We're starting up a business that rents palletizing robots to small packing plants, and three plants want theirs this autumn. People there still stack 30 kg cartons by hand. I need a column palletizing robot with a gripper, plus the short conveyor that presents each carton to it. Plan for 60 a year. Build cost should stay under €18,000 with the conveyor, without cabinet or fence. We can't wait months for anything.

The usual carton is 500 x 300 x 300 mm, taped on top, and some are 280 to 310 mm wide. The packing line hands them over about 540 mm above the floor. One pallet stands on each side of the robot, 1,200 x 1,000 mm and either way round, with its deck at 150 mm. We stack six layers, each carton within 10 mm of its place. I want 250 cartons an hour, over two shifts, including the top layer.

The lowest hall has 3.8 m under its beams. The plants' forklifts are small, so keep the whole machine under 1,200 kg. It can be anchored to the floor. There's 380 V three-phase for 5.5 kW, and air at 5 to 6 bar. The halls are dry but full of board dust. The robot works inside a fence, but if power or air fails, a carton in the air has to stay there.

---

**What two pallets and a taped carton ask for**

I place each pallet's near edge 650 mm from the slew axis. With its long side pointing away, the farthest carton's centre is at (250, 1,700), a radius of 1,718 mm. The nearest is at about 840 mm. The carton's underside must go down to 150 mm. For the sixth layer it must pass over neighbours whose tops are at 150 + 6 x 300 = 1,950 mm.

The carton, the gripper and whatever carries them are the load that matters. I estimate 30 + 36 + 15 = 81 kg. At 2.06 m that is 1.6 kN m on the column; with the arm's own weight, about 2.7 kN m.

**An arm that doesn't stick out behind**

A beam that slides through the carriage would be light, but its tail would swing over a metre behind the column, towards the other pallet. A jointed arm needs bearings at each joint that take the tipping moment. I choose a fixed straight arm with a trolley under it. Gravity then goes into straight rails, and the reach motor only accelerates the load.

The trolley's wrist runs from 650 to 2,055 mm between buffers, and from about 685 to 2,020 mm in normal use. The arm is two 50 x 80 x 4 tubes between 5 mm side plates, about 2.5 million mm⁴ in all. With 81 kg at full reach it sags 795 x 1,863³ / (3 x 210,000 x 2.5 million) = 3.3 mm. The carton's share is 1.2 mm.

Trolley and clamp plates are aluminium, because each kilogram out there adds over 4 kg m² to the slew. Frame, column, carriage and arm are S235.

**Lifting 240 kg with a small gearbox**

Carriage, arm, trolley, clamp and carton weigh about 240 kg. On a 40 mm pinion radius that is 240 x 9.81 x 0.04 = 94 N m, too much for a size 50 worm gearbox rated at 60. A larger gearbox and motor would cost more and hang lower.

Instead, a 148 kg counterweight runs inside the column. The drive then holds 92 kg, or 900 N, of its 1,500 N. Full balance would add 92 kg to the machine and to the moving mass, and would pull the empty carriage upwards.

The column is a 200 x 400 x 8 tube. Its width takes lift rails 300 mm apart outside and the 330 mm wide weight inside. The carriage's blocks are 360 mm apart in height, so 2.7 kN m gives 7.5 kN on each pair. That is 3.8 kN a block, which suits size 30 rails, usually rated at some 30 kN. A 12B-1 chain carries the weight; at 29 kN it is 20 times as strong as its load. The carriage is driven through a rack, so chain stretch doesn't affect its position.

**Slewing without overloading the pinion**

A four-point slewing ring takes the tipping moment in one bought unit. Its teeth are on the fixed outer ring, and the drive travels round behind the column. A 1.5 kW servo, a 20:1 reducer and 18 teeth on 158 give 7.2 x 175.6 x 0.85 = 1,070 N m at 68 degrees a second. For an estimated 530 kg m², reaching full speed takes 0.6 s.

The driver limits the peak to 2,000 N m. That is 228 N m at the pinion, under the reducer's 260.

**Reach and wrist**

Both use a 400 W servo. The reach has a 10:1 reducer and a 25 mm pinion radius: 1.27 x 10 x 0.9 / 0.025 = 457 N, or 5.6 m/s² for 81 kg. The wrist is geared 72:1 and rated at 45 N m. Its motor stands beside the spindle, so that air and signals can go down the spindle's 20 mm bore. Two 6207 bearings, 109 mm apart, carry the clamp.

**Holding a carton by its sides**

Suction would hang 30 kg from taped flaps. Two jaws press on the walls instead. One jaw is fixed, so a single 50 mm cylinder is enough. At 5 bar it pulls 1,762 mm² x 0.5 = 880 N. At rest, two faces need a friction coefficient of 294 / 1,760 = 0.17. But the lift may start at 4 bar, and a slew stop at peak torque adds 2,000 / 530 x 2.06 = 7.8 m/s² sideways; together they take 376 / 1,410 = 0.27. Whether the rubber linings hold that on dusty board has to be tested before release.

The jaws open to 350 mm and shut to 250. At pick height the moving jaw's plate passes 55 mm above the conveyor's fence. A valve that stays as last switched keeps the grip when power fails; when air fails, a check valve on the cylinder keeps it only until the trapped air leaks.

**Bringing every carton to one spot**

Thirteen belt-linked rollers carry the carton to an end stop. A pusher, waiting beside the lane, draws it against the far fence. Its 32 mm cylinder pulls 300 N, against some 120 N of sliding friction at a coefficient of 0.4. Side guides on knobs suit other widths.

**Sixty a year, and three by autumn**

At this volume castings would need patterns, money and waiting. Frame, column, arm and conveyor are sawn tube and laser-cut plate, welded. Welding distorts, so accurate faces come afterwards: the column is stress-relieved, its rail pads are faced, and its ring seat is turned square to them. The arm's root plate carries 5 mm of stock for the same reason.

Gears are hobbed and case-hardened, and racks are hardened on their teeth, for two shifts in dust. Rails, ring, reducers, servos and cylinders are bought; the ring and the wrist's bearings are sealed. The slew seat, lift drive plate and reach rack shift in their screw holes to set backlash, and are then dowelled.

**Leads through a turning column**

Leads rise through the slewing ring in one loose turn, 1.1 m long, so 165 degrees each way is 150 degrees a metre. A hanging cable chain takes them to the carriage and a second one along the arm to the trolley. Its troughs lie on top of the beam, away from the rails.

**Putting it together, and getting back in**

The frame is levelled and anchored, the ring bolted down, and the column craned on. Slew drive and guard follow. The counterweight is lowered in and parked on an M16 bolt through the column's back. Then come head, carriage, lift drive and arm. With the lift motor's brake and the rail brake (not in the model yet) on, the chain is pinned to the carriage and, through a rear hatch, to the weight. Trolley, clamp, leads and conveyor come last. For chain work the weight is parked on the same bolt again.

**Check against the brief**

- Carton sizes: met; the jaws open to 350 mm and shut to 250.
- Handover at 540 mm: met; roller tops are at 537 and the feet adjust.
- Both pallets, either way round: met for reach; the farthest carton's centre is at 1,718 mm and the wrist gets to 2,020, which also covers the 20 to 40 mm that the rows overhang the pallet and the 25 mm that a carton sits off the wrist's axis.
- Six layers: met; the underside travels from 97 to 1,997 mm, which clears the top layer by 47.
- Within 10 mm: missed for the outer of four rows, which stand 20 mm too far out; to be tested for the rest. The arm's sag is 3.3 mm; column, ring and backlash add to it.
- 250 an hour: to be tested. A top-layer cycle with lift and slew one after the other adds up to about 12 s, or 300 an hour.
- Two shifts in dust: to be tested.
- Height under 3.8 m: met; the leads over the carriage's mast reach about 3.4 m at the top of travel.
- Mass under 1,200 kg: met by estimate, 1,035 kg.
- Supply: met; the motors add up to 3.9 kW, and the cylinders are sized at 5 bar.
- Carton stays up: met for the lift, whose 10 N m brake holds 10 x 20 / 0.04 = 5 kN against 0.9. Missed for the grip: the check valve locks it only until the trapped air leaks, and how long that takes isn't known. A spring-applied lock on the piston rod must shut as soon as the supply fails, while the trapped air still presses, and hold the jaw once that air leaks. It needs room between the jaws, where only the 37 mm rod link can give way; how lock, joint and link fit in there has to be worked out.
- Three this autumn: to be tested. No piece needs a pattern or mould, but delivery of the slewing ring and the drives, and the work still to do on rail brake and rod lock, decide the date.
- €18,000: not costed; pieces, bought units and assembly still have to be added up. Stock tube and plate, bought drives, the small lift gearbox and the single clamp cylinder serve it; the rail brake and the rod lock add to it.

Some weak spots remain. There is one lift chain and no separate fall catch. If the chain breaks, the brake still holds the carriage's 2.4 kN through the rack, but that puts 94 N m on a gearbox rated at 60, and nothing backs up the rack drive itself. A spring-applied brake on a lift rail must hold that 2.4 kN by itself whenever someone is inside the fence, chain work included. That is missed so far. Between its blocks each rail has 260 mm free, but the lift stops leave only 32 mm beside the near rail's middle, and the rack 37 beside the far one's. Which brake can slide on there, and where its valve and lead go, has to be worked out. Reach and wrist have no brakes; when power fails, only their shorted motor windings slow them. Buffers catch the trolley, but the wrist has no stop, and how far it runs on must be worked out. The fixed jaw is 13 mm thick, so cartons beside it can't be packed tight: four rows take about 1,240 mm and overhang the pallet by 20 mm at each end; 310 mm cartons take 4 x 310 + 3 x 13 = 1,279 mm and overhang by 40. Will the plants take that overhang, or must I work out a thinner jaw? The outer rows shift by one and a half jaws, so it has to stay well under 10 / 1.5 = 6.7 mm, lining included; whether that is stiff enough must be checked. The counterweight and its 2.9 m guide bars go in from above, which takes up to 6.1 m of headroom, so in the lowest hall the column must arrive with them inside. Only the controller keeps the clamp off the conveyor. A lift sensor just below pick height, live while the clamp is over the conveyor or within the slew's 11-degree stopping angle of it, must back it up; the model lacks it so far. A single lifting eye in the column's corner would let the robot hang 5 degrees to the side, so there is one in each front corner, under a 344 mm lifting beam that keeps both pulls in line. With the trolley strapped at its inner end, the centre of mass lies about 80 mm in front of the eyes and 1,900 below them, so the robot still leans 2.4 degrees towards the arm. Its front feet land first, and it needs guiding.

The model that follows still has the 13 mm fixed jaw, and has no rail brake, rod lock or lift sensor for the conveyor yet. It can't be released until all three are fitted and, like the lifting eyes and the grip on dusty board, tried under load, the rod lock with the air let out, and the overhang is settled with the plants.

design.py (build123d, millimetres) builds the pieces and their assembly, and ends with product, the parts list, where each made piece names the folder of its shop programs. Its other words: bodies: what moves as one, the first standing still; joins: how the copies of a body hold; joints: a tree, each at 0 in the pose drawn; stops: copies that meet at the end of a range; couples: gears, screws, belts and cables; cables: drawn only; order: each copy with the way it comes from, and how far; show: about six seconds of the product at work; stands: false if it is held, hung or bolted down; mounted: what a wall, door or bench holds; yearly: how many are made in a year; spec: the ratings, loads, sizes and flows of such a product; drives: what moves each axis; tools: tool points with their payload. Part 1 of 6:

FILE: design.py
"""Four-axis column palletizer with a carton clamp and its pick conveyor."""
import math
from collections import defaultdict

from build123d import *


UP, DOWN, FRONT, BACK, NEAR, FAR = (0, 0, 1), (0, 0, -1), (-1, 0, 0), (1, 0, 0), (0, -1, 0), (0, 1, 0)
BOTH = (-1, 1)
BASE, HANG, CUT = (Align.CENTER, Align.CENTER, Align.MIN), (Align.CENTER, Align.CENTER, Align.MAX), Mode.SUBTRACT

# ------------------------------------------------------------------ standard parts
PITCH = {4: 0.7, 5: 0.8, 6: 1, 8: 1.25, 10: 1.5, 12: 1.75, 16: 2, 20: 2.5}  # ISO 261, coarse
TAP_DRILL = {4: 3.3, 5: 4.2, 6: 5, 8: 6.8, 10: 8.5, 12: 10.2, 16: 14, 20: 17.5}
CLEARANCE = {4: 4.5, 5: 5.5, 6: 6.6, 8: 9, 10: 11, 12: 13.5, 16: 17.5}  # ISO 273, medium
CAP_HEAD = {4: (7, 3), 5: (8.5, 4), 6: (10, 5), 8: (13, 6), 10: (16, 8), 12: (18, 10), 16: (24, 14)}  # ISO 4762: head, key
HEX_HEAD = {8: (13, 5.3), 12: (18, 7.5)}  # ISO 4017: across flats, height
COUNTERBORE = {5: 10, 6: 11, 8: 15, 12: 20}
CAP, HEX, SUNK, BUTTON = "ISO4762", "ISO4017", "ISO10642", "ISO7380"
SUNK_HEAD, BUTTON_HEAD = 2.24, {4: (7.6, 2.2), 5: (9.5, 2.75), 6: (10.5, 3.3), 8: (14, 4.4)}  # ISO 10642 in diameters; ISO 7380: head, height
PAST_TIP = 28  # a through hole is drawn this far past its screw's tip
KEYS = {14: (5, 5, 20, 3, 2.3), 25: (8, 7, 50, 4, 3.3), 35: (8, 7, 25, 4, 3.3), 40: (12, 8, 70, 5, 3.3)}  # DIN 6885 by shaft: b, h, l, t1, t2
RAIL_30 = dict(w=28, h=26, waist=20.5, pitch=80, screw=8, head=14, sink=12, top=45, gap=6, block_w=60, block_l=97.4, steel_l=70, bx=40, by=40, deep=10)
RAIL_20 = dict(w=20, h=17.5, waist=14.6, pitch=60, screw=5, head=9.5, sink=8.5, top=30, gap=4.6, block_w=44, block_l=77.5, steel_l=50.5, bx=36, by=32, deep=6)
RAIL_20_LONG = dict(RAIL_20, block_l=92.2, steel_l=65.2, bx=50)  # the long block, for the moving jaw's tipping moment
FRAME_130 = dict(side=130, flange=12, pilot=110, spigot=4, circle=145, screw=8, shaft=22, key=6, stub=55, encoder=25, plug=20)  # servo flanges, IEC 60072
FRAME_60 = dict(side=60, flange=7, pilot=50, spigot=3, circle=70, screw=5, shaft=14, key=5, stub=30, encoder=14, plug=12)
SLIP = 0.02  # off a shaft that slides into its hub
PILOT_PLAY = 0.1  # off a spigot
LEAD_IN = 0.5
BACKLASH, PRESSURE_ANGLE = 0.04, math.radians(20)  # backlash in modules, off each tooth
RUN = 0.05  # between the fixed and the moving part of a bought unit
WASHER = {"Slew": (56, 13.5, 6), "Lift": (40, 11, 5), "Small": (22, 5.5, 3), "Shoe": (21, 8.4, 4), "Earth": (8, 4.3, 1), "Axle": (24, 13, 2.5), "Post": (12, 6.4, 1.6), "Shelf": (10, 5.3, 1)}  # outside, hole, thickness
NUT = {6: (10, 5.2), 10: (16, 8.4), 12: (18, 10.8)}  # ISO 4032: across flats, height
DOWELS = {"Tool dowel": (8, 20), "Plate dowel": (8, 35), "Rack dowel": (6, 28)}  # ISO 2338 m6
DOWEL_PRESS, DOWEL_SLIP = -0.03, 0.02  # their reamers, under and over
BUFFERS = {"Buffer": (30, 25, 8, 18, 25), "Lift buffer": (50, 50, 10, 25, 150)}  # cellular polyurethane: across, high, thread, stud, joules at three quarters of the height
EARTH_LUG = dict(ring=8, hole=4.3, t=1, neck=8, end=17, barrel=5.5)  # crimped ring lug, M4

# ------------------------------------------------------------------ floor frame
TUBE, TUBE_WALL, TUBE_R = 60, 4, 8
FRAME_TOP, FRAME_FRONT, FRAME_REAR, FRAME_HALF, OUTRIGGER_END = 100, -830, 380, 250, 570
FRAME_MID, FRAME_Z = FRAME_HALF - TUBE / 2, FRAME_TOP - TUBE / 2
FRAME_TIES = (-505, -FRAME_MID, FRAME_MID)
DECK_HALF, DECK_T, DECK_BORE, DECK_SEAT_IN, SEAT_DEPTH = 380, 20, 520, 516, 4
DRAIN_D, DRAINS, COVER_T = 9, [(sx * 160, sy * 300) for sx in BOTH for sy in BOTH], 6  # drains under the guard
COVER_PLUG = (195, 67)  # plug welds at the covers' outer corners
FOOT_L, FOOT_W, FOOT_T, FOOT_HEEL, FOOT_BLOCK = 140, 100, 10, 45, 50
FOOT_BLOCK_T = FRAME_TOP - TUBE - FOOT_T
ANCHOR_HOLE, ANCHOR_AT, JACK_THREAD, JACK_AT = 18, (67, -12), 12, (67, 26)  # a foot is jacked level by an M12 bolt, shimmed, and drawn down by an M16 floor anchor
BOX_AT, BOX_SIZE, BOX_WAY = (190, -470), (110, 140, 56), (-25, 13, 48, 82)  # terminal box; its cable way: x, y, width, length
BOX_WALL, LID_T, LID_POST, GLAND_Y = 3, 4, 12, -44
SOCKETS, SOCKET_BACK = {"Base socket": (-18, 45, 32), "Signal socket": (32, 51, 38), "Air inlet": (-50, 14, 12)}, 8  # in the box's back wall: y, flange, shell
BOX_SCREWS, BOX_EARTH, BOX_EARTH_WAY = ((-38, -41), (25, 59)), (-18, -54), (-27, 18, -62, -46)
HOME_STAND = (92, 36, 25)  # under the slew's home sensor

# ------------------------------------------------------------------ leads and their two entry plates
LANE, MEMBRANE, ENTRY_WALL, ENTRY_Z = 11, 3, 2, 94  # pitch of the leads in a bundle
PORT_LEADS = {  # diameter; lanes across the bundle and over it. The lanes over 0 take the outside of both cable chains' loops
    "slew power": (10, -1, 1.5), "slew encoder": (5, 1, 1.5), "lift power": (10, -2, 0.5), "lift encoder": (5, -2, -0.5),
    "wrist power": (6, -1, 0.5), "wrist encoder": (5, -1, -0.5), "reach power": (6, 0, 0.5), "reach encoder": (5, 0, -0.5),
    "air": (6, 1, -0.5), "clamp box": (6, 1, 0.5), "pressure switch": (4, 2, 0.5), "inner sensor": (4, 2, -0.5), "outer sensor": (4, -0.5, 0),
    "column earth": (4, 2.9, 0.5), "carriage earth": (4, 0.5, 0), "trolley earth": (4, 1.5, 0)}
LEADS = {**PORT_LEADS, "low sensor": (4, -2, 1.5), "high sensor": (4, 0, 1.5), "home sensor": (4, 2, 1.5), "slew sensor": (4, 2.9, 1.5),
         "conveyor motor": (7, -2.9, -0.5), "conveyor box": (8, -2.9, 0.5), "conveyor air": (6, -2.9, 1.5), "conveyor earth": (4, -2.5, 0)}
COIL_R, FLOOR_RUN_Z, LEAD_ANCHOR = 125, 26, (100, 85, 3)  # the bundle is tied to a plate under the frame, and rises in one loose turn inside the slewing ring
WAY_X, WAY_Y = BOX_AT[0] + BOX_WAY[0] - LANE / 2, BOX_AT[1] + BOX_WAY[1]

# ------------------------------------------------------------------ slew
SLEW_RANGE, SLEW_TRIP, SLEW_STOP, PALLET_ANGLE = 165, 166, 169, 90  # each way: the controller's limit, the limit sensor, the stop pin
LIMIT_ANGLE, SLEW_FLAG = -80, (6, 22, 128)  # where that sensor stands; its flag on the guard: thickness, height, z
# The stop pin hangs inside the ring and meets a tongue of the deck. Its sleeve cushions a slow touch; at full speed and load, 375 J,
# the pin bends by 20 degrees at about 16 kN, and is renewed from above
SLEW_PIN_R, SLEW_PIN_ANGLE, SLEW_PIN_Z, SLEW_PIN_D, SLEW_PIN_SEAT, SLEW_PIN_CONE, SLEW_PIN_HEAD, SLEW_PIN_PCD, SLEEVE = 205, -22.5, 103, 30, 50, 8, (84, 8), 66, (46, 29, 30)
TONGUE_HALF, TONGUE_REACH, TONGUE_FLARE = SLEW_PIN_R * math.sin(math.radians(SLEW_STOP)) - SLEEVE[0] / 2, 25, 35
SLEW_MODULE, RING_TEETH, SLEW_TEETH, SLEW_RATIO = 4, 158, 18, 20
RING_Z, RING_H, RING_STEP, RING_FACE = FRAME_TOP + DECK_T - SEAT_DEPTH, 70, 12, 50
RING_OD, RING_RACE, RING_ID, RING_SEAT_IN, RING_OUTER_PCD, RING_INNER_PCD = 616, 544, 472, 468, 585, 505
FLANGE_Z, FLANGE_T, FLANGE_D, FLANGE_BORE, EAR_W = RING_Z + RING_STEP + RING_H - SEAT_DEPTH, 25, 740, 150, 44
FLANGE_TOP = FLANGE_Z + FLANGE_T
KEY_HOLE, KEY_HOLE_ANGLE = 25, 150  # two holes in the flange pass over all the ring's screws, to tighten them
GUARD_D, GUARD_T, GUARD_Z, GUARD_H, GUARD_GAP = 800, 2, 124, 93, 1  # the gap between its halves is in degrees
STRAP_W, STRAP_T, STRAP_LEG = 36, 3, 45
SLEW_DRIVE_ANGLE, SLEW_CENTRES = 30, SLEW_MODULE * (RING_TEETH + SLEW_TEETH) / 2
SEAT_L, SEAT_W, SEAT_T = 136, 210, 20
SLEW_REDUCER = dict(FRAME_130, length=150, out=40, shoulder=12, end=97, tap=12)
SLEW_MOTOR_L, SLEW_PINION_L, SLEW_PINION_FACE, SLEW_HUB = 190, 89, 50, 60

# ------------------------------------------------------------------ column
COLUMN_X, COLUMN_Y, COLUMN_WALL, COLUMN_R, COLUMN_TOP = 200, 400, 8, 12, 3165
FACE, SIDE = -COLUMN_X / 2, COLUMN_Y / 2
CAP_T, CAP_LIP, LUG, LUG_T, LUG_Y, CAP_SLOT, CHAIN_WAY = 12, 8, 30, 20, 120, 8, (30, 34)
EYE_LUG, EYE = 40, dict(thread=12, shank=30, collar=30, hole=30, ring=10)  # two eyes lift the whole robot, by lugs in the tube's front corners
EYE_BOLTS_AT = [(FACE + COLUMN_WALL + EYE_LUG / 2, s * (SIDE - COLUMN_WALL - EYE_LUG / 2)) for s in BOTH]
TUBE_TOP = COLUMN_TOP - CAP_T
GUSSET_T, GUSSET, TALL_GUSSET, GUSSET_IN = 10, (115, 160), (105, 250), 18
SLOT_AT, SLOT_SIZE = (-72, 2010), (90, 20)
CABLE_PORT_Y, CABLE_PORT_Z, CABLE_PORT_D, GROMMET_LIP, PORT_DROP, COLUMN_EARTH = 105, 330, 100, 3, 5, (40, 450)
DUCT_W, DUCT_H, DUCT_WALL, DUCT_Z, DUCT_TOP, TRIM_T, TRIM_L = 80, 48, 3, 520, 2500, 1.5, 9
PAD_W, PAD_T, PAD_L, PAD_STOCK = 40, 12, 2570, 4  # the stock for facing stays as a shoulder beside each lift rail and the rack
RACK_PAD = (2690, 30, 6)
RAIL_Y, RAIL_L, RAIL_Z = 150, 2560, 1715
LIFT_MODULE, LIFT_TEETH, LIFT_RATIO, LIFT_RACK, LIFT_RACK_TEETH, LIFT_RACK_Z = 2.5, 32, 20, 25, 342, 434
LIFT_RACK_L, LIFT_R = LIFT_RACK_TEETH * math.pi * LIFT_MODULE, LIFT_MODULE * LIFT_TEETH / 2
LIFT_DOWN, LIFT_UP, LIFT_TRIP = -635, 1375, 50  # the buffers touch; the limit sensors trip so much earlier, and the controller keeps 5 short of them
STOP_Y, LIFT_STOP, BUFFER_BLOCK, BUFFER_OUT, BUFFER_SCREWS = -93, (30, 50, 54), (90, 50, 40), 26, (48, 76)  # the buffers ride on the carriage's back
LIMIT_FLAG_Y, LIMIT_FLAG = -62, (42, 4)  # a strip down the carriage's back: depth, thickness
SENSOR_T, SENSOR_FOOT, SENSOR_W, SENSOR_H, SENSOR_UP, SENSOR_NOSE, SENSOR_TAIL, SENSOR_D = 3, 35, 36, 50, 35, 25, 25, 12
SHORT_TAIL = 10  # the sensors on brackets have the short body, so that the leads of the lift limits turn away before the chain and the pinion
LIFT_HOME_Z, LEAD_HOLE, LEAD_OUT = 2655, 9, [(8, 34), (8, 34), (46, 0)]
SENSOR_GAP = 3  # set by the two nuts; every sensor looks sideways at a flag that passes it

# ------------------------------------------------------------------ head and counterweight
CHAIN_PITCH, CHAIN_ROLLER, CHAIN_INNER, CHAIN_LINK, CHAIN_OUTER, CHAIN_PIN, CHAIN_PIN_L, CHAIN_H = 19.05, 12.07, 11.68, 15.62, 19.4, 5.72, 22.7, 16.13  # ISO 606 12B-1
SPROCKET_TEETH, SPROCKET_OD, SPROCKET_T, SPROCKET_HUB, SPROCKET_L, SPROCKET_LIP = 13, 87, 11, 56, 32, 3
SPROCKET_R = CHAIN_PITCH / 2 / math.sin(math.pi / SPROCKET_TEETH)
HEAD_X, HEAD_Z, HEAD_LINKS, CHAIN_Y = -105, 3230, 5, 15
HEAD_REAR = HEAD_X + HEAD_LINKS * CHAIN_PITCH
FRONT_LINKS, REAR_LINKS = 101, 42
AXLE_L, AXLE_COLLAR, AXLE_BORE, CHEEK_T = 38, 26, 12.5, 8
B6004, B6007, B6207, CLIP_42 = (20, 42, 12), (35, 62, 14), (35, 72, 17), (44.5, 1.85, 1.75)  # bore, outside, width; DIN 472: groove, its width, clip
ANCHOR_SIZE, ANCHOR_PIN = (70, 50, 20), 12
GUIDE, GUIDE_X, GUIDE_Z, GUIDE_SCREW_Z, GUIDE_PITCH, GUIDE_SCREWS = 20, 30, 225, 250, 220, 14
WEIGHT_W, WEIGHT_H, WEIGHT_Z, SLAB_T, SPACER_T, SPACER_W, WEIGHT_TAB = 330, 570, 1818, 40, 25, 120, (100, 80)
SHOE_SIZE, SHOE_Y, SHOE_PLAY, SHOE_HOLE = (100, 56, 15), 158, (0.5, 2), 12.5  # on the bench, the shoes are set in their large holes to the bars' measured span, and screwed down with thread locker
HATCH_Y, HATCH_Z, HATCH, HATCH_COVER, HATCH_EDGE = -8, 2420, (200, 120), (-160, 115, 136, 3), 12  # in the back wall, at the chain's rear anchor
PARK_Z, PARK_THREAD, HOIST_THREAD = 2290, 16, 12  # a bolt through the back wall parks the weight, and with it the carriage; an eye in its tab hoists it
REST, REST_TOP = (25, 40), 400  # a bar across the tube keeps the weight off the leads

# ------------------------------------------------------------------ carriage and lift drive
CARRIAGE_X = FACE - PAD_T - RAIL_30["top"]
CARRIAGE_HALF, CARRIAGE_Z, CARRIAGE_TOP, CARRIAGE_T, BLOCK_Z = 205, 1110, 1598, 20, (1160, 1520)
ROOT_T, ROOT_Z, DRIVE_PLATE_TOP = 15, 1243, 1240
ROOT_STOCK = 5  # on the root plate's back, which is faced once the arm is welded
ROOT_X = CARRIAGE_X - CARRIAGE_T - ROOT_T
FLAG, FLAG_Z = (50, 38, 20), 1340
PINION_Y, PINION_Z, PINION_HOLE, PINION_GAP, PINION_FACE, PINION_SEAT, PINION_SEAT_L = 50, 1180, 112, RACK_PAD[2] + 2, 25, 25, 116
PINION_HOUSING, PINION_SPIGOT, PINION_COLLAR, PINION_SPACER_L, PINION_CONE = (108, 22), 4, 42, 22, 11  # a 6007 behind the teeth takes their thrust off the shaft's small end
WORM = dict(centres=50, axis=70, body=(-84, 60, 60, 25, 115), pilot=70, spigot=3, circle=85, hub=120, motor=95)
LIFT_MOTOR_L = 105
MAST_T, MAST_X, MAST_W, MAST_TOP, MAST_FOOT, TAB_T, TAB_H, MAST_EARTH = 6, -135, 85, 1935, 150, 6, 30, (-105, 1680)
LIFT_CARRIER = dict(radius=100, height=36, width=72, pitch=50, fixed=20, bend=6, moving=9)  # hanging cable chain
LIFT_CARRIER_AT, TONGUE, TONGUE_T, CARRIER_WALL, DUCT_TAB = (118, 255, 1435), 30, 4, 3, (5, 40)

# ------------------------------------------------------------------ arm
ARM_TIP, ARM_TOP, ARM_H, ARM_HALF, SKIN_T, TIP_T = -2240, 1465, 100, 120, 5, 8
BEAM_H, BEAM_W, BEAM_WALL, BEAM_R = 80, 50, 4, 6
BEAM_Y, BEAM_Z = ARM_HALF - SKIN_T - BEAM_W / 2, ARM_TOP - BEAM_H
UPPER_GUSSET, LOWER_GUSSET = -480, -450
ARM_PAD_T, ARM_PAD_X, ARM_PAD_OUT, FAR_PAD_IN, NEAR_PAD_IN = 8, (-2230, -445), 110, 70, 50
ARM_RAIL_L, ARM_RAIL_X = 1690, -1362
REACH_MODULE, REACH_TEETH, REACH_RATIO, REACH_RACK, REACH_RACK_TEETH, REACH_RACK_X = 2, 25, 10, 20, 246, -2015
REACH_RACK_L, REACH_R = REACH_RACK_TEETH * math.pi * REACH_MODULE, REACH_MODULE * REACH_TEETH / 2
RACK_PLAY, RACK_SCREW_Y, RACK_DOWEL_X = 1, -10.5, 690  # behind the reach rack, to set its backlash
REACH_LINE = -(BEAM_Y - BEAM_W / 2) + RACK_PLAY + REACH_RACK - REACH_MODULE
REACH_OUT, REACH_IN, REACH_TRIP = -240, 1165, 30  # as for the lift; at the inner end the clamp still turns clear of the lift motor with the buffers squeezed
STOP_SIZE, BUFFER_UP, SENSOR_TAB, REACH_NOSE = (20, 40, 62), 47, (30, 80, 15), 5  # a sensor's tab: width, height, and its hole from the lower end
ARM_TIE_X, ARM_TIE_L = -462, 80
TROUGH_W, TROUGH_H, TROUGH_T, TROUGH_L = 66, 22, 2, 678
SHIELD, TIE_HOLE = (-435, -230, 1440, 1580, 3), 8
ARM_CARRIER = dict(radius=43, height=30, width=50, pitch=40, fixed=41, bend=4, moving=4)
ARM_CARRIER_AT = (-2170, 95, ARM_TOP + TROUGH_T + 58)

# ------------------------------------------------------------------ trolley and wrist, measured from the wrist's axis
WRIST_X = -1815
TROLLEY_FRONT, TROLLEY_REAR, TROLLEY_T, RISER_T, RISER_W, TROLLEY_BLOCKS = -130, 115, 15, 20, 44, (-85, 65)
TROLLEY_TOP = BEAM_Z - ARM_PAD_T - RAIL_20["top"] - RISER_T
TROLLEY_Z = TROLLEY_TOP - TROLLEY_T
PILLAR_D, PILLAR_L, PILLARS = 22, 83, ((-110, -31), (-110, 31), (50, -30), (100, 38))
PILLAR_SPIGOT, PILLAR_PLAY = (12, 4), 0.05  # in reamed holes of both plates, which fixes the wrist's gear centres
MOTOR_DECK_FRONT, MOTOR_DECK_REAR, MOTOR_DECK_HALF, MOTOR_DECK_T, MOTOR_DECK_BORE = -150, 128, 58, 10, 56
MOTOR_DECK_TOP = TROLLEY_TOP + PILLAR_L + MOTOR_DECK_T
HOSE_WAY, SWITCH_AT, SWITCH_WAY, TROLLEY_EARTH = (-112, 20, 36), (90, -40), (88, 14, 13), (45, 44)
WRIST_MODULE, WRIST_TEETH, WRIST_PINION_TEETH, WRIST_RATIO = 1.5, 54, 24, 32
WRIST_CENTRES, REACH_PINION_X = WRIST_MODULE * (WRIST_TEETH + WRIST_PINION_TEETH) / 2, 92
REACH_REDUCER = dict(FRAME_60, length=60, out=14, shoulder=6, end=35, tap=5)
WRIST_REDUCER = dict(REACH_REDUCER, length=73)
SMALL_MOTOR_L, SMALL_PINION_L, SMALL_PINION_FACE, SMALL_HUB = 76, 31, 22, 26
HOUSING_D, HOUSING_L, HOUSING_FLANGE, HOUSING_FLANGE_T, HOUSING_PCD, HOUSING_LIP, HOUSING_BORE, BEARING_PILOT = 90, 128, 130, 12, 112, 6, 63, 4
HOUSING_VENT = (12, 76, 250)  # diameter, height, angle
BEARING_SPAN = HOUSING_L + BEARING_PILOT - HOUSING_LIP - 2 * B6207[2]
TOOL_Z, TOOL_D, TOOL_T, TOOL_PCD, TOOL_PILOT, TOOL_PILOT_L = 1167, 120, 12, 100, 40, 4  # tool flange: six M8 on 100, one dowel
SPINDLE_SHOULDER, SPINDLE_SHOULDER_D, SPINDLE_L, SPINDLE_BORE, SPINDLE_KEY = TROLLEY_Z - HOUSING_L + HOUSING_LIP - TOOL_Z, 44, 246, 20, 205
GEAR_L, GEAR_FACE, GEAR_HUB, NUT_KM7, SPINDLE_PITCH = 87, 20, 46, (52, 8), 1.5
SPINDLE_THREAD = TROLLEY_Z + BEARING_PILOT + GEAR_L - TOOL_Z
CHAIN_BRACKET_X, CHAIN_BRACKET_T, CHAIN_BRACKET_W, CHAIN_BRACKET_FOOT, CHAIN_BRACKET_ARM = -174, 5, 56, 44, 62
CHAIN_BRACKET_STEP = (ARM_TOP - MOTOR_DECK_TOP + 5, MOTOR_DECK_FRONT - CHAIN_BRACKET_X)  # it passes over the arm's tip as the buffers give

# ------------------------------------------------------------------ clamp
TOP_L, TOP_W, TOP_T = 400, 410, 12
TOP_Z = TOOL_Z - TOP_T
SHELF_TOP = TOP_Z - RAIL_20["top"]
JAW_Y, JAW_HALF, JAW_SPLIT, PANEL_T, LINING_T = 180, 235, 2, 8, 5
PANEL_Z, PANEL_TOP, PANEL_TAB, FAR_PANEL_Z, FAR_PANEL_TOP, LINING_TOP = 757, 1120, (90, 1152), 795, (1135, 1168), 1022
JAW_RAIL_X, JAW_RAIL_L, JAW_RAIL_Y, JAW_BLOCK_Y, JAW_STROKE = (JAW_HALF + JAW_SPLIT) / 2, 200, 80, 133, 100
CARRIER_T, BAR_Z, SHELF_HALF, SHELF_W, RIB_X, RIB, BAR_HALF, JAW_BLOCK = 10, 1025, 190, 80, 170, (70, 80), 230, (80, 70)
PANEL_COLUMNS, PANEL_ROWS = (-75, -25, 25, 75), (1045, 1098)
RAM_Z, RAM = 1070, dict(side=65.5, length=145, holes=46.5, rod=16, nose=8, port=8.2, bore=50, cap=12)  # compact cylinder, ISO 21287, 50 bore
FLOATING_JOINT = dict(d=41, length=50, stud=13, socket=15, neck=(14, 8), nut=(27, 13))  # keeps side loads off the rod as the clamp flexes; neck and nut: across flats, length
ROD_LINK_L = 2 * (JAW_Y - CARRIER_T) - RAM["length"] - RAM["nose"] - JAW_STROKE - FLOATING_JOINT["length"]
ROD_STUD, ROD_RELIEF, ROD_FLATS, ROD_ACCESS = (10, 14), (7.7, 3), (17, 8, 28), 22  # thread, length; DIN 76 relief; across flats, from, to
PAD_BAR_X, PAD_BAR_Z, PAD_BAR, PRESS_PADS, PRESS_PAD_Z, PAD_THREAD = 215, 1045, (24, 150, 10), (135, 40), 985, 10
VALVE_AT, VALVE_SIZE, VALVE_PORTS, TOP_WAYS, TOP_WAY_D = (35, -110), (190, 36, 22), (-22, 0, 22), ((178, -40), (-75, -45)), 30
G18 = (9.728, 0.907)  # G1/8 air port
PORT_TOP, THROTTLE_TOP, CHECK_TOP, CHECK_PORT = 19, 33, 45, (16, 16)  # where the hoses go in; the check valve's side ports: height, reach
REED, GRIP_SWITCH_AT, CLAMP_BOX_AT, CLAMP_BOX, CLAMP_BOX_PORTS = (28, 5), (165, 50), (-100, 90), (110, 30, 18), (-30, -10, 10, 30)  # cylinder switch: length, side
CARTON = (500, 300, 300)  # the rated carton of 30 kg; the jaws take widths from 255 to 335

# ------------------------------------------------------------------ conveyor
BED_NEAR, BED_FAR, ANGLE_Z, ANGLE_H, ANGLE_W, ANGLE_T = -240, 190, 442, 100, 25, 4
BED_Y, BED_W = (BED_NEAR + BED_FAR) / 2, BED_FAR - BED_NEAR
INFEED, PICK = (-2910, -2345), (-2240, -1540)
ROLLER_D, ROLLER_Z, ROLLER_PITCH, ROLLER_AXLE, ROLLER_END = 50, 512, 95.5, 12, 10
ROLLER_X = [-2858 + k * ROLLER_PITCH for k in range(6)] + [-2193 + k * ROLLER_PITCH for k in range(7)]
BELT_D, BELT_R, BELT_STRETCH, GROOVES = 5, 22.5, 1.06, (-205, -192)
ORANGE_Z, ORANGE_TOP, ORANGE_W, ORANGE_T = 522, 558, 53, 2
UNDER = 2 * ANGLE_T  # what hangs under the sides stands in by their bend
LEG, LEG_WALL, LEG_R, LEG_Z, LEG_X, PLUG_T, LEG_CAP_T = 50, 4, 6, 62, (-2755, -1548), 12, 3
BRACE, BRACE_WALL, BRACE_R, BRACE_Z, UPPER_BRACE_Z, STRETCHER = 40, 3, 5, 95, 350, 25
SPLICE, PLATE_T = (-2368, -2212, 451, 548), 6
UNDER_W = BED_W - 2 * (UNDER + PLATE_T)
DRIVE_BOX, WINDOW, WINDOW_T, FLOOR_T = (-2258, -2027, 240), (-2145, 348, 116, 86), 3, 12
PULLEY_AT, PULLEY_L, MOTOR_PLATE_Y, MOTOR_PLATE_W, GEARMOTOR = (-2145, 345), 30, -177, 110, dict(side=90, length=200, circle=104, pilot=36, spigot=4, out=14, shoulder=7, end=36, tap=5)
SKIRT, TIE_BARS, TIE_BAR_D, TIE_BAR_Z = (-2010, -1622, 355), (-1977, -1927, -1697, -1647), 16, 392
PUSHER_X, PUSHER_Y, PUSHER_BLADE, PUSHER_FINGER, PUSHER_STROKE, PUSH_RAM = ROLLER_X[10], -27, (-1975, -1505, 548, 630), 30, 150, (52, 186, 48)
PUSH_HEAD, PUSH_CAP, PUSHER_T, EYE_HOLE, PUSHER_BED_L = 6, 11, 8, 16, 360  # the blade waits at full stroke, beside the lane, and draws the carton to the fence
PUSHER_RAIL_X, PUSHER_RAIL_L, PUSHER_SHOE, PUSHER_SCREWS, PUSHER_FOOT, YOKE_LOBE, PUSH_SLOT_X = 50, 240, (78, 44, 40), (16, 36), -4, (20, -14), -17  # two rails take the blade's moments
CONVEYOR_BOX, CONVEYOR_EARTH = (76, 90, 56), (-150, 522)
FENCE, END_STOP = (-2075, -1530, ANGLE_Z + ANGLE_H, 600), (-1490, 505, 645)  # the fence stands on the far side, flush with its inner face
FOOT_LUG = (50, 26, 4, 11)  # on each levelling foot, for an M10 floor anchor: reach, width, thickness, hole
STOP_ARM, TRUNKING = (90, 35), (-2210, -1590, 478, 502, 12)
POST_SIZE, POST_ROD, POST_X, POST_Z, POST_SCREWS, EYE_X = (40, 180, 20), 160, (-2810, -2322), (430, 455), (465, 495), (-1562, -2262)
POST_SLOT = (POST_SCREWS[0] - max(POST_Z), POST_SCREWS[1] - min(POST_Z))
SIDE_GUIDE, SIDE_GUIDE_X, SIDE_GUIDE_Y, GUIDE_ROD_D, GUIDE_ROD_L = (6, 45, 640), -2905, (-180, 135), 12, 90
KNOB = dict(d=40, h=26, hub=14, neck=13, thread=8, stud=20)  # DIN 6336


# ================================================================== layout: where every copy stands, and what it moves with
AT, BODY, SCREW, REAMED, PRESSED = defaultdict(list), defaultdict(list), {}, defaultdict(list), []


def at(x, y, z, way=UP, along=None):
    """A place whose z points along way; unless told, an upright one has its y up."""
    return Location(Plane((x, y, z), x_dir=along or (BACK if way[2] else (-way[1], way[0], 0)), z_dir=way))


def lay(body, name, *places):
    for place in places:
        AT[name].append(place)
        BODY[name].append(body)
    return list(places)


def screws(body, name, standard, d, length, places):
    SCREW[name] = (standard, d, length)
    lay(body, name, *places)


def on(places, spots):
    return [place * spot for place in places for spot in spots]


def grid(dx, dy, z=0, way=UP):
    return [at(sx * dx / 2, sy * dy / 2, z, way) for sx in BOTH for sy in BOTH]


def ring(d, count, z, start=0, way=UP):
    return [Rot(0, 0, start + k * 360 / count) * at(d / 2, 0, z, way) for k in range(count)]


def row(length, pitch):
    count = int((length - 18) // pitch) + 1
    return [(k - (count - 1) / 2) * pitch for k in range(count)]


def rail_seats(rail, length):
    return [at(x, 0, rail["h"] - rail["sink"]) for x in row(length, rail["pitch"])]


def lay_sensor(body, place):
    lay(body, "Sensor bracket", place * at(0, SENSOR_W / 2, 0, NEAR))
    screws(body, "Sensor bracket screw", CAP, 5, 8, on([place], [at(SENSOR_FOOT - 10, s * 11, SENSOR_T) for s in BOTH]))
    lay(body, "Sensor", place * at(SENSOR_T, 0, SENSOR_UP, BACK))
    lay(body, "Sensor nut", place * at(0, 0, SENSOR_UP, FRONT))


def lay_earth(body, place):
    """A ring lug on metal that is scraped bare, under a screw that holds nothing else"""
    lay(body, "Earth lug", place)
    screws(body, "Earth screw", BUTTON, 4, 6, on(lay(body, "Earth washer", place * Pos(0, 0, EARTH_LUG["t"])), [Pos(0, 0, WASHER["Earth"][2])]))


def lay_dowels(body, name, tight, sliding, places):
    """Each is pressed into one piece and slides in the other."""
    for place in places:
        lay(body, name, place)
        PRESSED.append([f"{name}-{len(AT[name])}", f"{tight}-1", "press"])
        for piece, reamer in ((tight, DOWEL_PRESS), (sliding, DOWEL_SLIP)):
            spot = (AT[piece][0].inverse() * place).position
            REAMED[piece].append((DOWELS[name][0] + reamer, (spot.X, spot.Y)))


def lay_servo(body, axis, name, place, frame, length):
    lay(body, name, place)
    lay(body, f"{name} encoder", place * Pos(0, 0, length))
    lay(f"{axis} rotor", f"{name} shaft", place)
    screws(body, f"{name} screw", CAP, frame["screw"], 2 * frame["flange"] + (1 if frame is FRAME_130 else 2), on([place], ring(frame["circle"], 4, frame["flange"], 45)))


def lay_drive(body, axis, place, reducer, motor, motor_length, turn, pinion_length, size):
    """Servo, planetary reducer and keyed pinion on one upright axis; place is the reducer's mounting face."""
    name, shaft = axis.capitalize(), place * Rot(0, 0, turn)
    lay(body, f"{name} reducer", place)
    lay(f"{axis} rotor", f"{name} reducer input", place)
    lay(f"{axis} pinion", f"{name} reducer output", shaft)
    lay_servo(body, axis, motor, place * at(0, 0, reducer["length"], UP, FRONT if size == "Slew" else BACK), FRAME_130 if size == "Slew" else FRAME_60, motor_length)
    lay_hub(f"{axis} pinion", f"{name} pinion", shaft, reducer, pinion_length, size)


def lay_hub(body, name, shaft, unit, length, size):
    """The key carries the torque; the end screw only holds the hub on its shoulder, and is set with thread locker."""
    tip = shaft * at(0, 0, -unit["shoulder"] - length, DOWN)
    lay(body, name, tip * at(0, 0, 0, DOWN))
    lay(body, f"{size} key", shaft * at(unit["out"] / 2 - KEYS[unit["out"]][3], 0, -(unit["shoulder"] + unit["end"]) / 2, BACK, UP))
    lay(body, f"{size} end washer", tip)
    screws(body, f"{size} end screw", *((HEX, 12, 35) if size == "Slew" else (CAP, 5, 16)), [tip * Pos(0, 0, WASHER[size][2])])


# floor frame
FEET = [(x, s * FRAME_MID) for x in (FRAME_FRONT + TUBE / 2, FRAME_REAR - TUBE / 2) for s in BOTH] + [(sx * FRAME_MID, sy * (OUTRIGGER_END - TUBE / 2)) for sx in BOTH for sy in BOTH]
lay("base", "Frame rail", *[at(FRAME_FRONT, s * FRAME_MID, FRAME_Z, BACK, (0, -s, 0)) for s in BOTH])
lay("base", "Frame end", at(FRAME_FRONT + TUBE / 2, -FRAME_HALF, FRAME_Z, FAR, BACK), at(FRAME_REAR - TUBE / 2, -FRAME_HALF, FRAME_Z, FAR, FRONT), *[at(-FRAME_HALF, s * (OUTRIGGER_END - TUBE / 2), FRAME_Z, BACK, (0, -s, 0)) for s in BOTH])
lay("base", "Outrigger", *[at(sx * FRAME_MID, sy * OUTRIGGER_END, FRAME_Z, (0, -sy, 0), (-sx, 0, 0)) for sx in BOTH for sy in BOTH])
lay("base", "Frame tie", *[at(x, TUBE - FRAME_HALF, FRAME_Z, FAR) for x in FRAME_TIES])
lay("base", "Deck", at(0, 0, FRAME_TOP))
lay("base", "Near cover", at(0, -(DECK_HALF + OUTRIGGER_END) / 2, FRAME_TOP))
lay("base", "Far cover", at(0, (DECK_HALF + OUTRIGGER_END) / 2, FRAME_TOP))
lay("base", "Foot block", *[at(x, y, FOOT_T) for x, y in FEET])
lay("base", "Foot plate", *[at(x, y, 0, UP, BACK if x > 0 else FRONT) for x, y in FEET])
lay("base", "Lead anchor", at(-COIL_R, LEAD_ANCHOR[1] / 2 - FRAME_MID - TUBE / 4, FRAME_TOP - TUBE, DOWN))
terminal_box = lay("base", "Terminal box", at(*BOX_AT, FRAME_TOP + COVER_T))
lay("base", "Terminal box lid", *on(terminal_box, [Pos(0, 0, BOX_SIZE[2])]))
for name, (y, flange, shell) in SOCKETS.items():
    lay("base", name, *on(terminal_box, [at(BOX_SIZE[0] / 2, y, BOX_SIZE[2] / 2, BACK)]))
lay("base", "Cable gland", *on(terminal_box, [at(-BOX_SIZE[0] / 2, GLAND_Y, BOX_SIZE[2] / 2, FRONT)]))
screws("base", "Terminal box screw", CAP, 5, 8, on(terminal_box, [at(x, y, BOX_WALL) for x, y in BOX_SCREWS]))
lay("base", "Base entry", *on(terminal_box, [at(*BOX_WAY[:2], 0, DOWN, FAR)]))
lay_earth("base", terminal_box[0] * Pos(BOX_EARTH))
screws("base", "Lid screw", CAP, 4, 12, on(terminal_box, grid(BOX_SIZE[0] - LID_POST, BOX_SIZE[1] - LID_POST, BOX_SIZE[2] + LID_T)))
lay_sensor("base", Rot(0, 0, LIMIT_ANGLE) * at(GUARD_D / 2 + SLEW_FLAG[0] + SENSOR_GAP + SENSOR_NOSE, 0, FRAME_TOP + COVER_T))
slew_home = at(-GUARD_D / 2 - STRAP_T - SENSOR_GAP - SENSOR_NOSE, 0, FRAME_TOP + HOME_STAND[2], UP, FRONT)  # it sees the front strap, above the limit flag's track
lay("base", "Sensor stand", slew_home * Pos(HOME_STAND[0] / 2 - SENSOR_T, 0, -HOME_STAND[2]))
lay_sensor("base", slew_home)

# slew
lay("base", "Slewing ring outer", at(0, 0, RING_Z))
lay("column", "Slewing ring inner", at(0, 0, RING_Z + RING_STEP))
screws("base", "Ring screw", CAP, 12, 70, ring(RING_OUTER_PCD, 24, RING_Z + RING_H - 13, 7.5))
lay("column", "Flange", at(0, 0, FLANGE_Z))
screws("column", "Flange screw", CAP, 16, 50, ring(RING_INNER_PCD, 16, FLANGE_TOP, 11.25))
lay("column", "Bore grommet", at(0, 0, FLANGE_Z))
slew_pin = lay("column", "Slew pin", Rot(0, 0, SLEW_PIN_ANGLE) * at(SLEW_PIN_R, 0, SLEW_PIN_Z))
lay("column", "Slew sleeve", *slew_pin)
screws("column", "Slew pin screw", CAP, 8, 25, on(slew_pin, ring(SLEW_PIN_PCD, 2, FLANGE_TOP + SLEW_PIN_HEAD[1] - SLEW_PIN_Z, 90)))
guards = lay("column", "Guard", *[Rot(0, 0, a) * at(0, 0, GUARD_Z) for a in (0, 180)])
screws("column", "Guard screw", BUTTON, 6, 12, on(guards, [Rot(0, 0, a) * at(GUARD_D / 2, 0, FLANGE_Z + FLANGE_T / 2 - GUARD_Z, BACK) for a in (60, 120)]))
lay("column", "Slew flag", Rot(0, 0, LIMIT_ANGLE + SLEW_TRIP) * at(0, 0, SLEW_FLAG[2]))
straps = lay("column", "Guard strap", *[Rot(0, 0, a) * at(GUARD_D / 2 + STRAP_T, STRAP_W / 2, FLANGE_TOP + STRAP_T, NEAR) for a in (0, 180)])
screws("column", "Strap screw", CAP, 6, 16, on(straps, [at(-30, 0, STRAP_W / 2 + s * 9, FAR) for s in BOTH]))
slew_seat = lay("column", "Slew seat", Rot(0, 0, SLEW_DRIVE_ANGLE) * at(SLEW_CENTRES, 0, FLANGE_TOP))
screws("column", "Slew seat screw", CAP, 12, 35, on(slew_seat, [at(x, s * 86, SEAT_T) for x in (-48, -14) for s in BOTH]))
# Slew seat, drive plate, root plate and reach rack are set in their screw holes, the gears to their backlash, and then dowelled
lay_dowels("column", "Plate dowel", "Flange", "Slew seat", on(slew_seat, [at(-31, s * 86, SEAT_T - DOWELS["Plate dowel"][1]) for s in BOTH]))
screws("column", "Slew reducer screw", CAP, 8, 25, on(slew_seat, ring(FRAME_130["circle"], 4, 9, 45, DOWN)))
lay_drive("column", "slew", slew_seat[0] * Pos(0, 0, SEAT_T), SLEW_REDUCER, "Slew motor", SLEW_MOTOR_L, 180 / SLEW_TEETH, SLEW_PINION_L, "Slew")

# column
lay("column", "Column tube", at(0, 0, FLANGE_TOP))
lay("column", "Gusset", *[at(sx * -FACE, y, FLANGE_TOP, (0, -sx, 0)) * Pos(0, 0, -GUSSET_T / 2) for sx in BOTH for y in (GUSSET_IN - SIDE, 0, SIDE - GUSSET_IN)],
    *[at(FACE + GUSSET_IN, s * SIDE, FLANGE_TOP, (s, 0, 0)) * Pos(0, 0, -GUSSET_T / 2) for s in BOTH])
lay("column", "Tall gusset", *[at(-FACE - GUSSET_IN, s * SIDE, FLANGE_TOP, (s, 0, 0)) * Pos(0, 0, -GUSSET_T / 2) for s in BOTH])
lay("column", "Rail pad", *[at(FACE, s * RAIL_Y, RAIL_Z, FRONT, UP) for s in BOTH])
lay("column", "Rack pad", at(FACE, PINION_Y + LIFT_R - LIFT_MODULE + RACK_PAD[1] / 2, LIFT_RACK_Z + LIFT_RACK_L / 2, FRONT, UP))
lay("column", "Weight rest", at(0, 0, REST_TOP - REST[1]))
lay("column", "Eye lug", *[at(*spot, TUBE_TOP - LUG_T) for spot in EYE_BOLTS_AT])
lugs = lay("column", "Cap lug", *[at(FACE + COLUMN_WALL + LUG / 2, s * LUG_Y, TUBE_TOP - LUG_T) for s in BOTH])
lay("column", "Cable duct", at(-FACE + DUCT_H, CABLE_PORT_Y, DUCT_Z, UP, FAR))
lay("column", "Duct trim", at(-FACE + DUCT_H, CABLE_PORT_Y, DUCT_TOP, UP, FAR), at(-FACE + DUCT_H, CABLE_PORT_Y, DUCT_Z, DOWN, NEAR))
lay("column", "Port entry", at(-FACE, CABLE_PORT_Y, CABLE_PORT_Z, BACK, NEAR))
hatch = lay("column", "Hatch cover", at(-FACE, HATCH_Y, HATCH_Z, BACK, UP))
screws("column", "Hatch screw", BUTTON, 6, 10, on(hatch, [at(x, s * (HATCH_COVER[2] / 2 - HATCH_EDGE), HATCH_COVER[3]) for x in (HATCH_COVER[0] + HATCH_EDGE, HATCH_COVER[1] - HATCH_EDGE) for s in BOTH]))
lay_earth("column", at(-FACE, *COLUMN_EARTH, BACK, DOWN))
lift_rails = lay("column", "Lift rail", *on(AT["Rail pad"], [Pos(0, 0, PAD_T)]))
screws("column", "Lift rail screw", CAP, 8, 25, on(lift_rails, rail_seats(RAIL_30, RAIL_L)))
CLAMP_HOLES = [(s * RAIL_Y, RAIL_Z + row(RAIL_L, RAIL_30["pitch"])[k]) for s in BOTH for k in (2, -3)]  # in the back wall, for the bolts that hold the tube on the mill
lift_rack = lay("column", "Lift rack", at(FACE - RACK_PAD[2], PINION_Y + LIFT_R, LIFT_RACK_Z + LIFT_RACK_L / 2, FRONT, DOWN))
screws("column", "Lift rack screw", CAP, 6, 30, on(lift_rack, [at(x, -13, LIFT_RACK - 6.5) for x in row(LIFT_RACK_L, 130)]))
lay("column", "Guide bar", *[at(GUIDE_X, s * (SIDE - COLUMN_WALL - GUIDE / 2), GUIDE_Z) for s in BOTH])
screws("column", "Guide screw", BUTTON, 8, 25, [at(GUIDE_X, s * SIDE, GUIDE_SCREW_Z + k * GUIDE_PITCH, (0, s, 0)) for s in BOTH for k in range(GUIDE_SCREWS)])
STOP_LOW, STOP_HIGH = CARRIAGE_Z + LIFT_DOWN, CARRIAGE_TOP + LIFT_UP
lay("column", "Lift stop", *[at(FACE, STOP_Y, z, FRONT, UP) for z in (STOP_LOW - LIFT_STOP[0] / 2, STOP_HIGH + LIFT_STOP[0] / 2)])
LIFT_SENSORS = [at(FACE, LIMIT_FLAG_Y + SENSOR_GAP + SENSOR_NOSE, z, FRONT, FAR) for z in (STOP_LOW + LIFT_TRIP, STOP_HIGH - LIFT_TRIP)] + [at(FACE + 1, -SIDE, LIFT_HOME_Z, NEAR, BACK)]
for place in LIFT_SENSORS:
    lay_sensor("column", place)

# head and counterweight
lay("column", "Column cap", at(0, 0, TUBE_TOP))
screws("column", "Cap screw", CAP, 8, 25, on(lugs, [Pos(0, 0, LUG_T + CAP_T)]))
cap_washers = lay("column", "Cap washer", *on(AT["Guide bar"], [Pos(0, 0, COLUMN_TOP - GUIDE_Z)]))
screws("column", "Bar screw", CAP, 8, 30, on(cap_washers, [Pos(0, 0, WASHER["Shoe"][2])]))
lay("column", "Eye bolt", *[at(*spot, COLUMN_TOP) for spot in EYE_BOLTS_AT])
lay("column", "Head cheek", *[at(HEAD_X, CHAIN_Y + y, COLUMN_TOP, NEAR) for y in (-AXLE_L / 2, AXLE_L / 2 + CHEEK_T)])
for body, x, first in (("front sprocket", HEAD_X, 180), ("rear sprocket", HEAD_REAR, 90 + 90 / SPROCKET_TEETH)):
    hub = at(x, CHAIN_Y + SPROCKET_L / 2, HEAD_Z, NEAR)
    lay(body, "Head sprocket", hub * Rot(0, 0, first))
    lay(body, "Sprocket clip", hub * Pos(0, 0, SPROCKET_LIP + 2 * B6004[2]))
    for k in range(2):
        lay(body, "Head bearing outer", hub * Pos(0, 0, SPROCKET_LIP + k * B6004[2]))
        lay("column", "Head bearing inner", hub * Pos(0, 0, SPROCKET_LIP + k * B6004[2]))
    lay("column", "Head axle", at(x, CHAIN_Y + AXLE_L / 2, HEAD_Z, NEAR))
    lay("column", "Axle spacer", hub * Pos(0, 0, SPROCKET_LIP + 2 * B6004[2]))
    screws("column", "Axle bolt", HEX, 12, 70, [at(x, CHAIN_Y - AXLE_L / 2 - CHEEK_T, HEAD_Z, NEAR)])
    lay("column", "Axle nut", *on(lay("column", "Axle washer", at(x, CHAIN_Y + AXLE_L / 2 + CHEEK_T, HEAD_Z, FAR)), [Pos(0, 0, WASHER["Axle"][2])]))  # set with thread locker
lay("column", "Lift chain", at(HEAD_X, CHAIN_Y, HEAD_Z, NEAR))
lay("counterweight", "Rear slab", at(GUIDE_X + SPACER_T / 2, 0, WEIGHT_Z, BACK))
lay("counterweight", "Weight spacer", *[at(GUIDE_X - SPACER_T / 2, s * (WEIGHT_W - SPACER_W) / 2, WEIGHT_Z, BACK) for s in BOTH])
lay("counterweight", "Front slab", at(GUIDE_X - SPACER_T / 2 - SLAB_T, 0, WEIGHT_Z, BACK))
screws("counterweight", "Weight screw", CAP, 12, 90, [at(GUIDE_X - SPACER_T / 2 - SLAB_T, s * (WEIGHT_W - SPACER_W) / 2, WEIGHT_Z + z, FRONT) for s in BOTH for z in (100, WEIGHT_H - 100)])
shoes = lay("counterweight", "Guide shoe", *[at(GUIDE_X, s * SHOE_Y, z, (0, 0, up), (s * up, 0, 0)) for s in BOTH for z, up in ((WEIGHT_Z, -1), (WEIGHT_Z + WEIGHT_H, 1))])
shoe_washers = lay("counterweight", "Shoe washer", *on(shoes, [at(s * (SPACER_T + SLAB_T) / 2, -12, SHOE_SIZE[2]) for s in BOTH]))
screws("counterweight", "Shoe screw", CAP, 8, 30, on(shoe_washers, [Pos(0, 0, WASHER["Shoe"][2])]))
FRONT_PIN, REAR_PIN = HEAD_Z - FRONT_LINKS * CHAIN_PITCH, HEAD_Z - (REAR_LINKS + 0.5) * CHAIN_PITCH
for body, place in (("counterweight", at(GUIDE_X - SPACER_T / 2, CHAIN_Y, REAR_PIN, BACK)), ("carriage", at(CARRIAGE_X, CHAIN_Y, FRONT_PIN, BACK))):
    screws(body, "Anchor screw", CAP, 8, 25, on(lay(body, "Chain anchor", place), grid(50, 28, ANCHOR_SIZE[2] - 8.5)))

# carriage and lift drive
lift_blocks = lay("carriage", "Lift block", *[at(FACE - PAD_T, s * RAIL_Y, z, FRONT, UP) for s in BOTH for z in BLOCK_Z])
screws("carriage", "Lift block screw", CAP, 8, 20, on(lift_blocks, grid(RAIL_30["bx"], RAIL_30["by"], RAIL_30["top"] + CARRIAGE_T - 9)))
lay("carriage", "Carriage plate", at(CARRIAGE_X, 0, CARRIAGE_Z, FRONT))
# Carriage, carton, counterweight and rotor bring 120 J to a buffer at full speed
buffer_blocks = lay("carriage", "Buffer block", at(CARRIAGE_X, STOP_Y, CARRIAGE_Z + BUFFERS["Lift buffer"][1], BACK, UP), at(CARRIAGE_X, STOP_Y, CARRIAGE_TOP - BUFFERS["Lift buffer"][1], BACK, DOWN))
screws("carriage", "Buffer screw", CAP, 10, 55, on(buffer_blocks, [at(x, 0, BUFFER_BLOCK[2]) for x in BUFFER_SCREWS]))
lay("carriage", "Lift buffer", *on(buffer_blocks, [at(0, 0, BUFFER_OUT, FRONT)]))
lay("carriage", "Limit flag", at(CARRIAGE_X, LIMIT_FLAG_Y, CARRIAGE_Z, NEAR))
lay("carriage", "Home flag", at(CARRIAGE_X - CARRIAGE_T, -CARRIAGE_HALF, FLAG_Z))
lay("carriage", "Mast", at(MAST_X, CARRIAGE_HALF + MAST_T, CARRIAGE_TOP, NEAR))
lay_earth("carriage", at(MAST_EARTH[0], CARRIAGE_HALF + MAST_T, MAST_EARTH[1], FAR, UP))
lay("carriage", "Drive plate", at(CARRIAGE_X - CARRIAGE_T, 0, CARRIAGE_Z, FRONT))
screws("carriage", "Drive plate screw", CAP, 10, 30, [at(ROOT_X, y, z, FRONT) for y in (-190, -55, 190) for z in (CARRIAGE_Z + 16, DRIVE_PLATE_TOP - 18)])
lay_dowels("carriage", "Plate dowel", "Carriage plate", "Drive plate", [at(CARRIAGE_X, y, (CARRIAGE_Z + DRIVE_PLATE_TOP) / 2, FRONT) for y in (-30, 190)])
gearbox = at(ROOT_X, PINION_Y, PINION_Z, FRONT)
lay("carriage", "Lift gearbox", gearbox)
pinion_housing = lay("carriage", "Pinion housing", gearbox * at(0, 0, -ROOT_T, DOWN))
screws("carriage", "Gearbox screw", CAP, 8, 40, on(pinion_housing, ring(WORM["circle"], 4, PINION_HOUSING[1] - 9, 45)))
lay("carriage", "Pinion bearing outer", gearbox * Pos(0, 0, -PINION_SPACER_L - B6007[2]))
lift_motor = gearbox * at(-WORM["centres"], -WORM["motor"], WORM["axis"], NEAR, FRONT)
lay("lift rotor", "Lift gearbox worm", lift_motor)
lay_servo("carriage", "lift", "Lift motor", lift_motor, FRAME_130, LIFT_MOTOR_L)

lift_shaft = gearbox * Rot(0, 0, 180 + math.degrees(((PINION_Z - LIFT_RACK_Z) % (math.pi * LIFT_MODULE) - math.pi * LIFT_MODULE / 2) / LIFT_R))
lay("lift pinion", "Lift gearbox output", lift_shaft)
lay("lift pinion", "Lift pinion", lift_shaft)
lay("lift pinion", "Pinion bearing inner", lift_shaft * Pos(0, 0, -PINION_SPACER_L - B6007[2]))
lay("lift pinion", "Pinion spacer", lift_shaft * Pos(0, 0, -PINION_SPACER_L))
lay("lift pinion", "Lift key", lift_shaft * at(PINION_SEAT / 2 - KEYS[25][3], 0, WORM["axis"], BACK, UP))
lay("lift pinion", "Lift end washer", lift_shaft * Pos(0, 0, WORM["hub"]))
screws("lift pinion", "Lift end screw", CAP, 10, 25, [lift_shaft * Pos(0, 0, WORM["hub"] + WASHER["Lift"][2])])


def tongue_seats(carrier, part, outside=False):
    """The two screws of a cable chain's end link."""
    s, reach = (1 if part == "moving" else -1), carrier["radius"] + carrier["height"] / 2 + (TONGUE_T if outside else -TONGUE_T) / 2
    return [at(carrier[part] * carrier["pitch"] + (carrier["height"] + TONGUE) / 2 + 2, s * reach, z, (0, s if outside else -s, 0)) for z in (-10, 10)]


lift_carrier = at(*LIFT_CARRIER_AT, NEAR, UP)
lay("column", "Lift cable chain run", lift_carrier)
lay("carriage", "Lift cable chain loop", lift_carrier)
screws("column", "Cable chain screw", BUTTON, 4, 8, on([lift_carrier], tongue_seats(LIFT_CARRIER, "fixed")))
screws("carriage", "Cable chain screw", BUTTON, 4, 8, on([lift_carrier], tongue_seats(LIFT_CARRIER, "moving")))
duct_tab, = lay("column", "Duct tab", at(-FACE + DUCT_H, CABLE_PORT_Y + DUCT_W / 2, AT["Cable chain screw"][0].position.Z - DUCT_TAB[1] / 2))
lay("carriage", "Mast tab", at(AT["Cable chain screw"][2].position.X - TONGUE_T, LIFT_CARRIER_AT[1], AT["Cable chain screw"][2].position.Z, FRONT))

# arm
lay("carriage", "Root plate", at(CARRIAGE_X - CARRIAGE_T, 0, ROOT_Z, FRONT))
screws("carriage", "Root screw", CAP, 10, 30, [at(ROOT_X, y, z, FRONT) for y in (-172, -50, 50, 172) for z in (ROOT_Z + 16, CARRIAGE_TOP - 18)] + [at(ROOT_X, s * 172, BLOCK_Z[1], FRONT) for s in BOTH])
lay_dowels("carriage", "Plate dowel", "Carriage plate", "Root plate", [at(CARRIAGE_X, s * 172, (ROOT_Z + CARRIAGE_TOP) / 2, FRONT) for s in BOTH])
lay("carriage", "Near beam", at(ROOT_X, -BEAM_Y, BEAM_Z + BEAM_H / 2, FRONT))
lay("carriage", "Far beam", at(ROOT_X, BEAM_Y, BEAM_Z + BEAM_H / 2, FRONT))
lay("carriage", "Arm side", at(ROOT_X, SKIN_T - ARM_HALF, ARM_TOP, NEAR), at(ROOT_X, ARM_HALF, ARM_TOP, NEAR))
lay("carriage", "Arm tip", at(ARM_TIP + TIP_T, 0, ARM_TOP - ARM_H / 2, FRONT))
lay("carriage", "Arm tie", at(ARM_TIE_X + ARM_TIE_L / 2, 0, BEAM_Z + BEAM_R + 2))
lay("carriage", "Near pad", at(sum(ARM_PAD_X) / 2, -(ARM_PAD_OUT + NEAR_PAD_IN) / 2, BEAM_Z, DOWN))
lay("carriage", "Far pad", at(sum(ARM_PAD_X) / 2, (ARM_PAD_OUT + FAR_PAD_IN) / 2, BEAM_Z, DOWN))
lay("carriage", "Trough", *[at(ARM_TIP + k * (TROUGH_L + 1), ARM_CARRIER_AT[1], ARM_TOP, BACK) for k in range(2)])
lay("carriage", "Cable shield", at(SHIELD[0], ARM_HALF + SHIELD[4], SHIELD[2], NEAR))
arm_rails = lay("carriage", "Arm rail", *[at(ARM_RAIL_X, s * BEAM_Y, BEAM_Z - ARM_PAD_T, DOWN) for s in BOTH])
screws("carriage", "Arm rail screw", CAP, 5, 16, on(arm_rails, rail_seats(RAIL_20, ARM_RAIL_L)))
reach_rack = lay("carriage", "Reach rack", at(REACH_RACK_X + REACH_RACK_L / 2, REACH_LINE, BEAM_Z))
screws("carriage", "Reach rack screw", CAP, 5, 20, on(reach_rack, [at(x, RACK_SCREW_Y, REACH_RACK - 7) for x in row(REACH_RACK_L, 115)]))
lay_dowels("carriage", "Rack dowel", "Near pad", "Reach rack", on(reach_rack, [at(s * RACK_DOWEL_X, RACK_SCREW_Y, -ARM_PAD_T) for s in BOTH]))
# Trolley, clamp and carton bring 26 J to a pair of buffers at full speed, and squeeze them by 15; risers and trolley plate meet their whole face
REACH_ENDS = ((WRIST_X + TROLLEY_FRONT + REACH_OUT, 1), (WRIST_X + TROLLEY_REAR + REACH_IN, -1))
